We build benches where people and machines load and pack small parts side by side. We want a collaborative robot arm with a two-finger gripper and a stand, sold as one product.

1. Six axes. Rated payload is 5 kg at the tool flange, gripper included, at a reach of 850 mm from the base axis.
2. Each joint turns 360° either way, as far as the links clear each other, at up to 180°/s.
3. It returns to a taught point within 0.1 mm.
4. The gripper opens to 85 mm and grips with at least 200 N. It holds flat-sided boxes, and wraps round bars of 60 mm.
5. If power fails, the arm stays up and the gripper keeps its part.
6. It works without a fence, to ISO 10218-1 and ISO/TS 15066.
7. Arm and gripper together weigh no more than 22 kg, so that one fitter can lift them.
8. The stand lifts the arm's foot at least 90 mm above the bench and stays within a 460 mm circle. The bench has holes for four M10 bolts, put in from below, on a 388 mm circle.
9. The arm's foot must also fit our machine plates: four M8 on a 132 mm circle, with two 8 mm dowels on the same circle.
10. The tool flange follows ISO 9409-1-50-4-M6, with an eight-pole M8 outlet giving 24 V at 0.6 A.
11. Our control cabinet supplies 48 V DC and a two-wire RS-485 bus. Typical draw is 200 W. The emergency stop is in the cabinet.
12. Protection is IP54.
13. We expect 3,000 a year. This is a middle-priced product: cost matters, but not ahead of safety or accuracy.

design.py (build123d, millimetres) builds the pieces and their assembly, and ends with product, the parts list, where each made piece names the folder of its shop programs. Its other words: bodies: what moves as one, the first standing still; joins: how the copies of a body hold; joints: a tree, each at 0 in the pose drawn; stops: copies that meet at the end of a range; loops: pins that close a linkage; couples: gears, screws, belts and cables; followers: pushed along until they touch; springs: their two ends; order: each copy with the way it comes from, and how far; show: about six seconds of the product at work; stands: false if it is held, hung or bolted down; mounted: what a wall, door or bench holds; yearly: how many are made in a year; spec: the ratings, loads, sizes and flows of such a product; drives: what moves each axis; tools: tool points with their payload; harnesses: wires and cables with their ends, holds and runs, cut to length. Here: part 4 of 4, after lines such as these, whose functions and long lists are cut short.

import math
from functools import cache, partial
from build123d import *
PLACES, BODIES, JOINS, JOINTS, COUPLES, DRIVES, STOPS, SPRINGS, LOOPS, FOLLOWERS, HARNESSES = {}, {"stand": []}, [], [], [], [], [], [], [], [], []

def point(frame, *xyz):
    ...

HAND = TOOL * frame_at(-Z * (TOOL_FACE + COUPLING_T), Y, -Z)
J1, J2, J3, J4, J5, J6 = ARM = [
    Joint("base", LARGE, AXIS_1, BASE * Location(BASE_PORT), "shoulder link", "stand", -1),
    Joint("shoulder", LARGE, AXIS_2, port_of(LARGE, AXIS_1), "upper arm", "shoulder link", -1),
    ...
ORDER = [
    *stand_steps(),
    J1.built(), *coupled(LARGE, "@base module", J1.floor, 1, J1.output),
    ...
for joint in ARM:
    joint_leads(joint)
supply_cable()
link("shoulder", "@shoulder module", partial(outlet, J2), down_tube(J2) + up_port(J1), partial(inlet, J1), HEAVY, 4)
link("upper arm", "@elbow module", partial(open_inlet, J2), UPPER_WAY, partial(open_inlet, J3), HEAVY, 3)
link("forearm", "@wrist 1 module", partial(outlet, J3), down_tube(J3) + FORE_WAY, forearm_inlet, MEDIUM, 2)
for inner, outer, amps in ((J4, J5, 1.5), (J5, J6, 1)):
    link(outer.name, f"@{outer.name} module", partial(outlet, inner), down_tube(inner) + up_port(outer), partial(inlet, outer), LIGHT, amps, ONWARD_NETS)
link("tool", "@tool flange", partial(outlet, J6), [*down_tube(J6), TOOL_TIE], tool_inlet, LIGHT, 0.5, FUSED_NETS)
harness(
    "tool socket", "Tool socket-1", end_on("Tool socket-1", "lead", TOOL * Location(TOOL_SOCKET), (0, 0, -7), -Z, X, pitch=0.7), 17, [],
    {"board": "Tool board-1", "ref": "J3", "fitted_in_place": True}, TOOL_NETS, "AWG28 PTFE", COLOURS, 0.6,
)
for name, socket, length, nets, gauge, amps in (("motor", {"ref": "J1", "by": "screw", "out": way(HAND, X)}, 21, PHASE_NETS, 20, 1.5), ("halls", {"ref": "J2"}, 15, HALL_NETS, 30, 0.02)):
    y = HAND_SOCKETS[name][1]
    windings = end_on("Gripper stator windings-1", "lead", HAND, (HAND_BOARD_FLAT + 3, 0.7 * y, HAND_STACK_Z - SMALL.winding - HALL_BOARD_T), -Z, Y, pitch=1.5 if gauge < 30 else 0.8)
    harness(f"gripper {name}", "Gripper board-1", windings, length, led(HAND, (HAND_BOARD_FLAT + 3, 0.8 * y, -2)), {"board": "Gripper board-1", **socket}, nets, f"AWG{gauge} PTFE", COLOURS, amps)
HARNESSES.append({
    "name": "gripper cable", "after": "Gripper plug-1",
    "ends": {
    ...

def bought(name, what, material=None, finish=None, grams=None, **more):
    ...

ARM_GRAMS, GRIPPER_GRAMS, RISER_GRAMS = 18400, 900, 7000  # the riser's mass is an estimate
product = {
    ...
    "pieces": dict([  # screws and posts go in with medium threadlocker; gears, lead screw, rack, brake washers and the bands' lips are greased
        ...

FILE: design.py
        bought("Gripper screw", "ISO4762 M4x20"), bought("Rotor nut", "ISO4032 M5"), bought("Index pin", "ISO2338 3x8"),
        bought("Palm screw", "ISO4762 M3x10"), bought("Palm dowel", "ISO2338 3x8"), bought("Fingertip screw", "ISO7380 M3x10"),
        bought("Pivot bush", "polymer plain bearing 5 x 7 x 4, bore E10 (5.02 to 5.07) once pressed in", "fibre-filled bearing polyamide", "dark grey plastic", 0.1),
        bought("Crank pin", "ISO2338 5x28"), bought("Pivot pin", "ISO2338 5x26"), bought("Stub pin", "ISO2338 5x10"), bought("Drive pin", "ISO2338 4x16"),
    ]),
    "bodies": BODIES,
    "joins": JOINS,
    "joints": JOINTS,
    "stops": STOPS,
    "loops": LOOPS,
    "couples": COUPLES,
    "springs": SPRINGS,
    "followers": FOLLOWERS,
    "drives": DRIVES,
    "tools": [{"on": "Palm-1", "at": point(HAND, 0, 0, 135), "payload_kg": 5}],  # the rating is 5 kg at the flange, gripper included; all of it is taken at the pads
    "harnesses": HARNESSES,
    "order": ORDER,
    "show": [
        {"move": {"base": 15, "shoulder": 45, "elbow": -15, "wrist 1": 30, "wrist 3": 45}, "seconds": 1.4},
        {"move": {"right crank": 34}, "seconds": 0.6},
        {"move": {"shoulder": 15, "elbow": -15, "wrist 1": 0}, "seconds": 0.9},
        {"move": {"base": -75, "wrist 2": -35, "wrist 3": 90}, "seconds": 1.2},
        {"move": {"shoulder": 55, "elbow": -32, "wrist 1": 23, "wrist 2": 0}, "seconds": 1.1},
        {"move": {"right crank": 0}, "seconds": 0.6},
        {"move": {"base": 0, "shoulder": 0, "elbow": 0, "wrist 1": 0, "wrist 3": 0}, "seconds": 1.3},
    ],
    "stands": False,
    "mounted": ["Riser-1"],
    # The arm is IP54; the gripper, whose palm is open round its cranks, is not
    "spec": {"grams": ARM_GRAMS + GRIPPER_GRAMS + RISER_GRAMS, "volts": 48, "watts": 200, "ip": 54, "mates": [["Base-1", "PCD 132"], ["Tool flange-1", "PCD 50"]]},
}
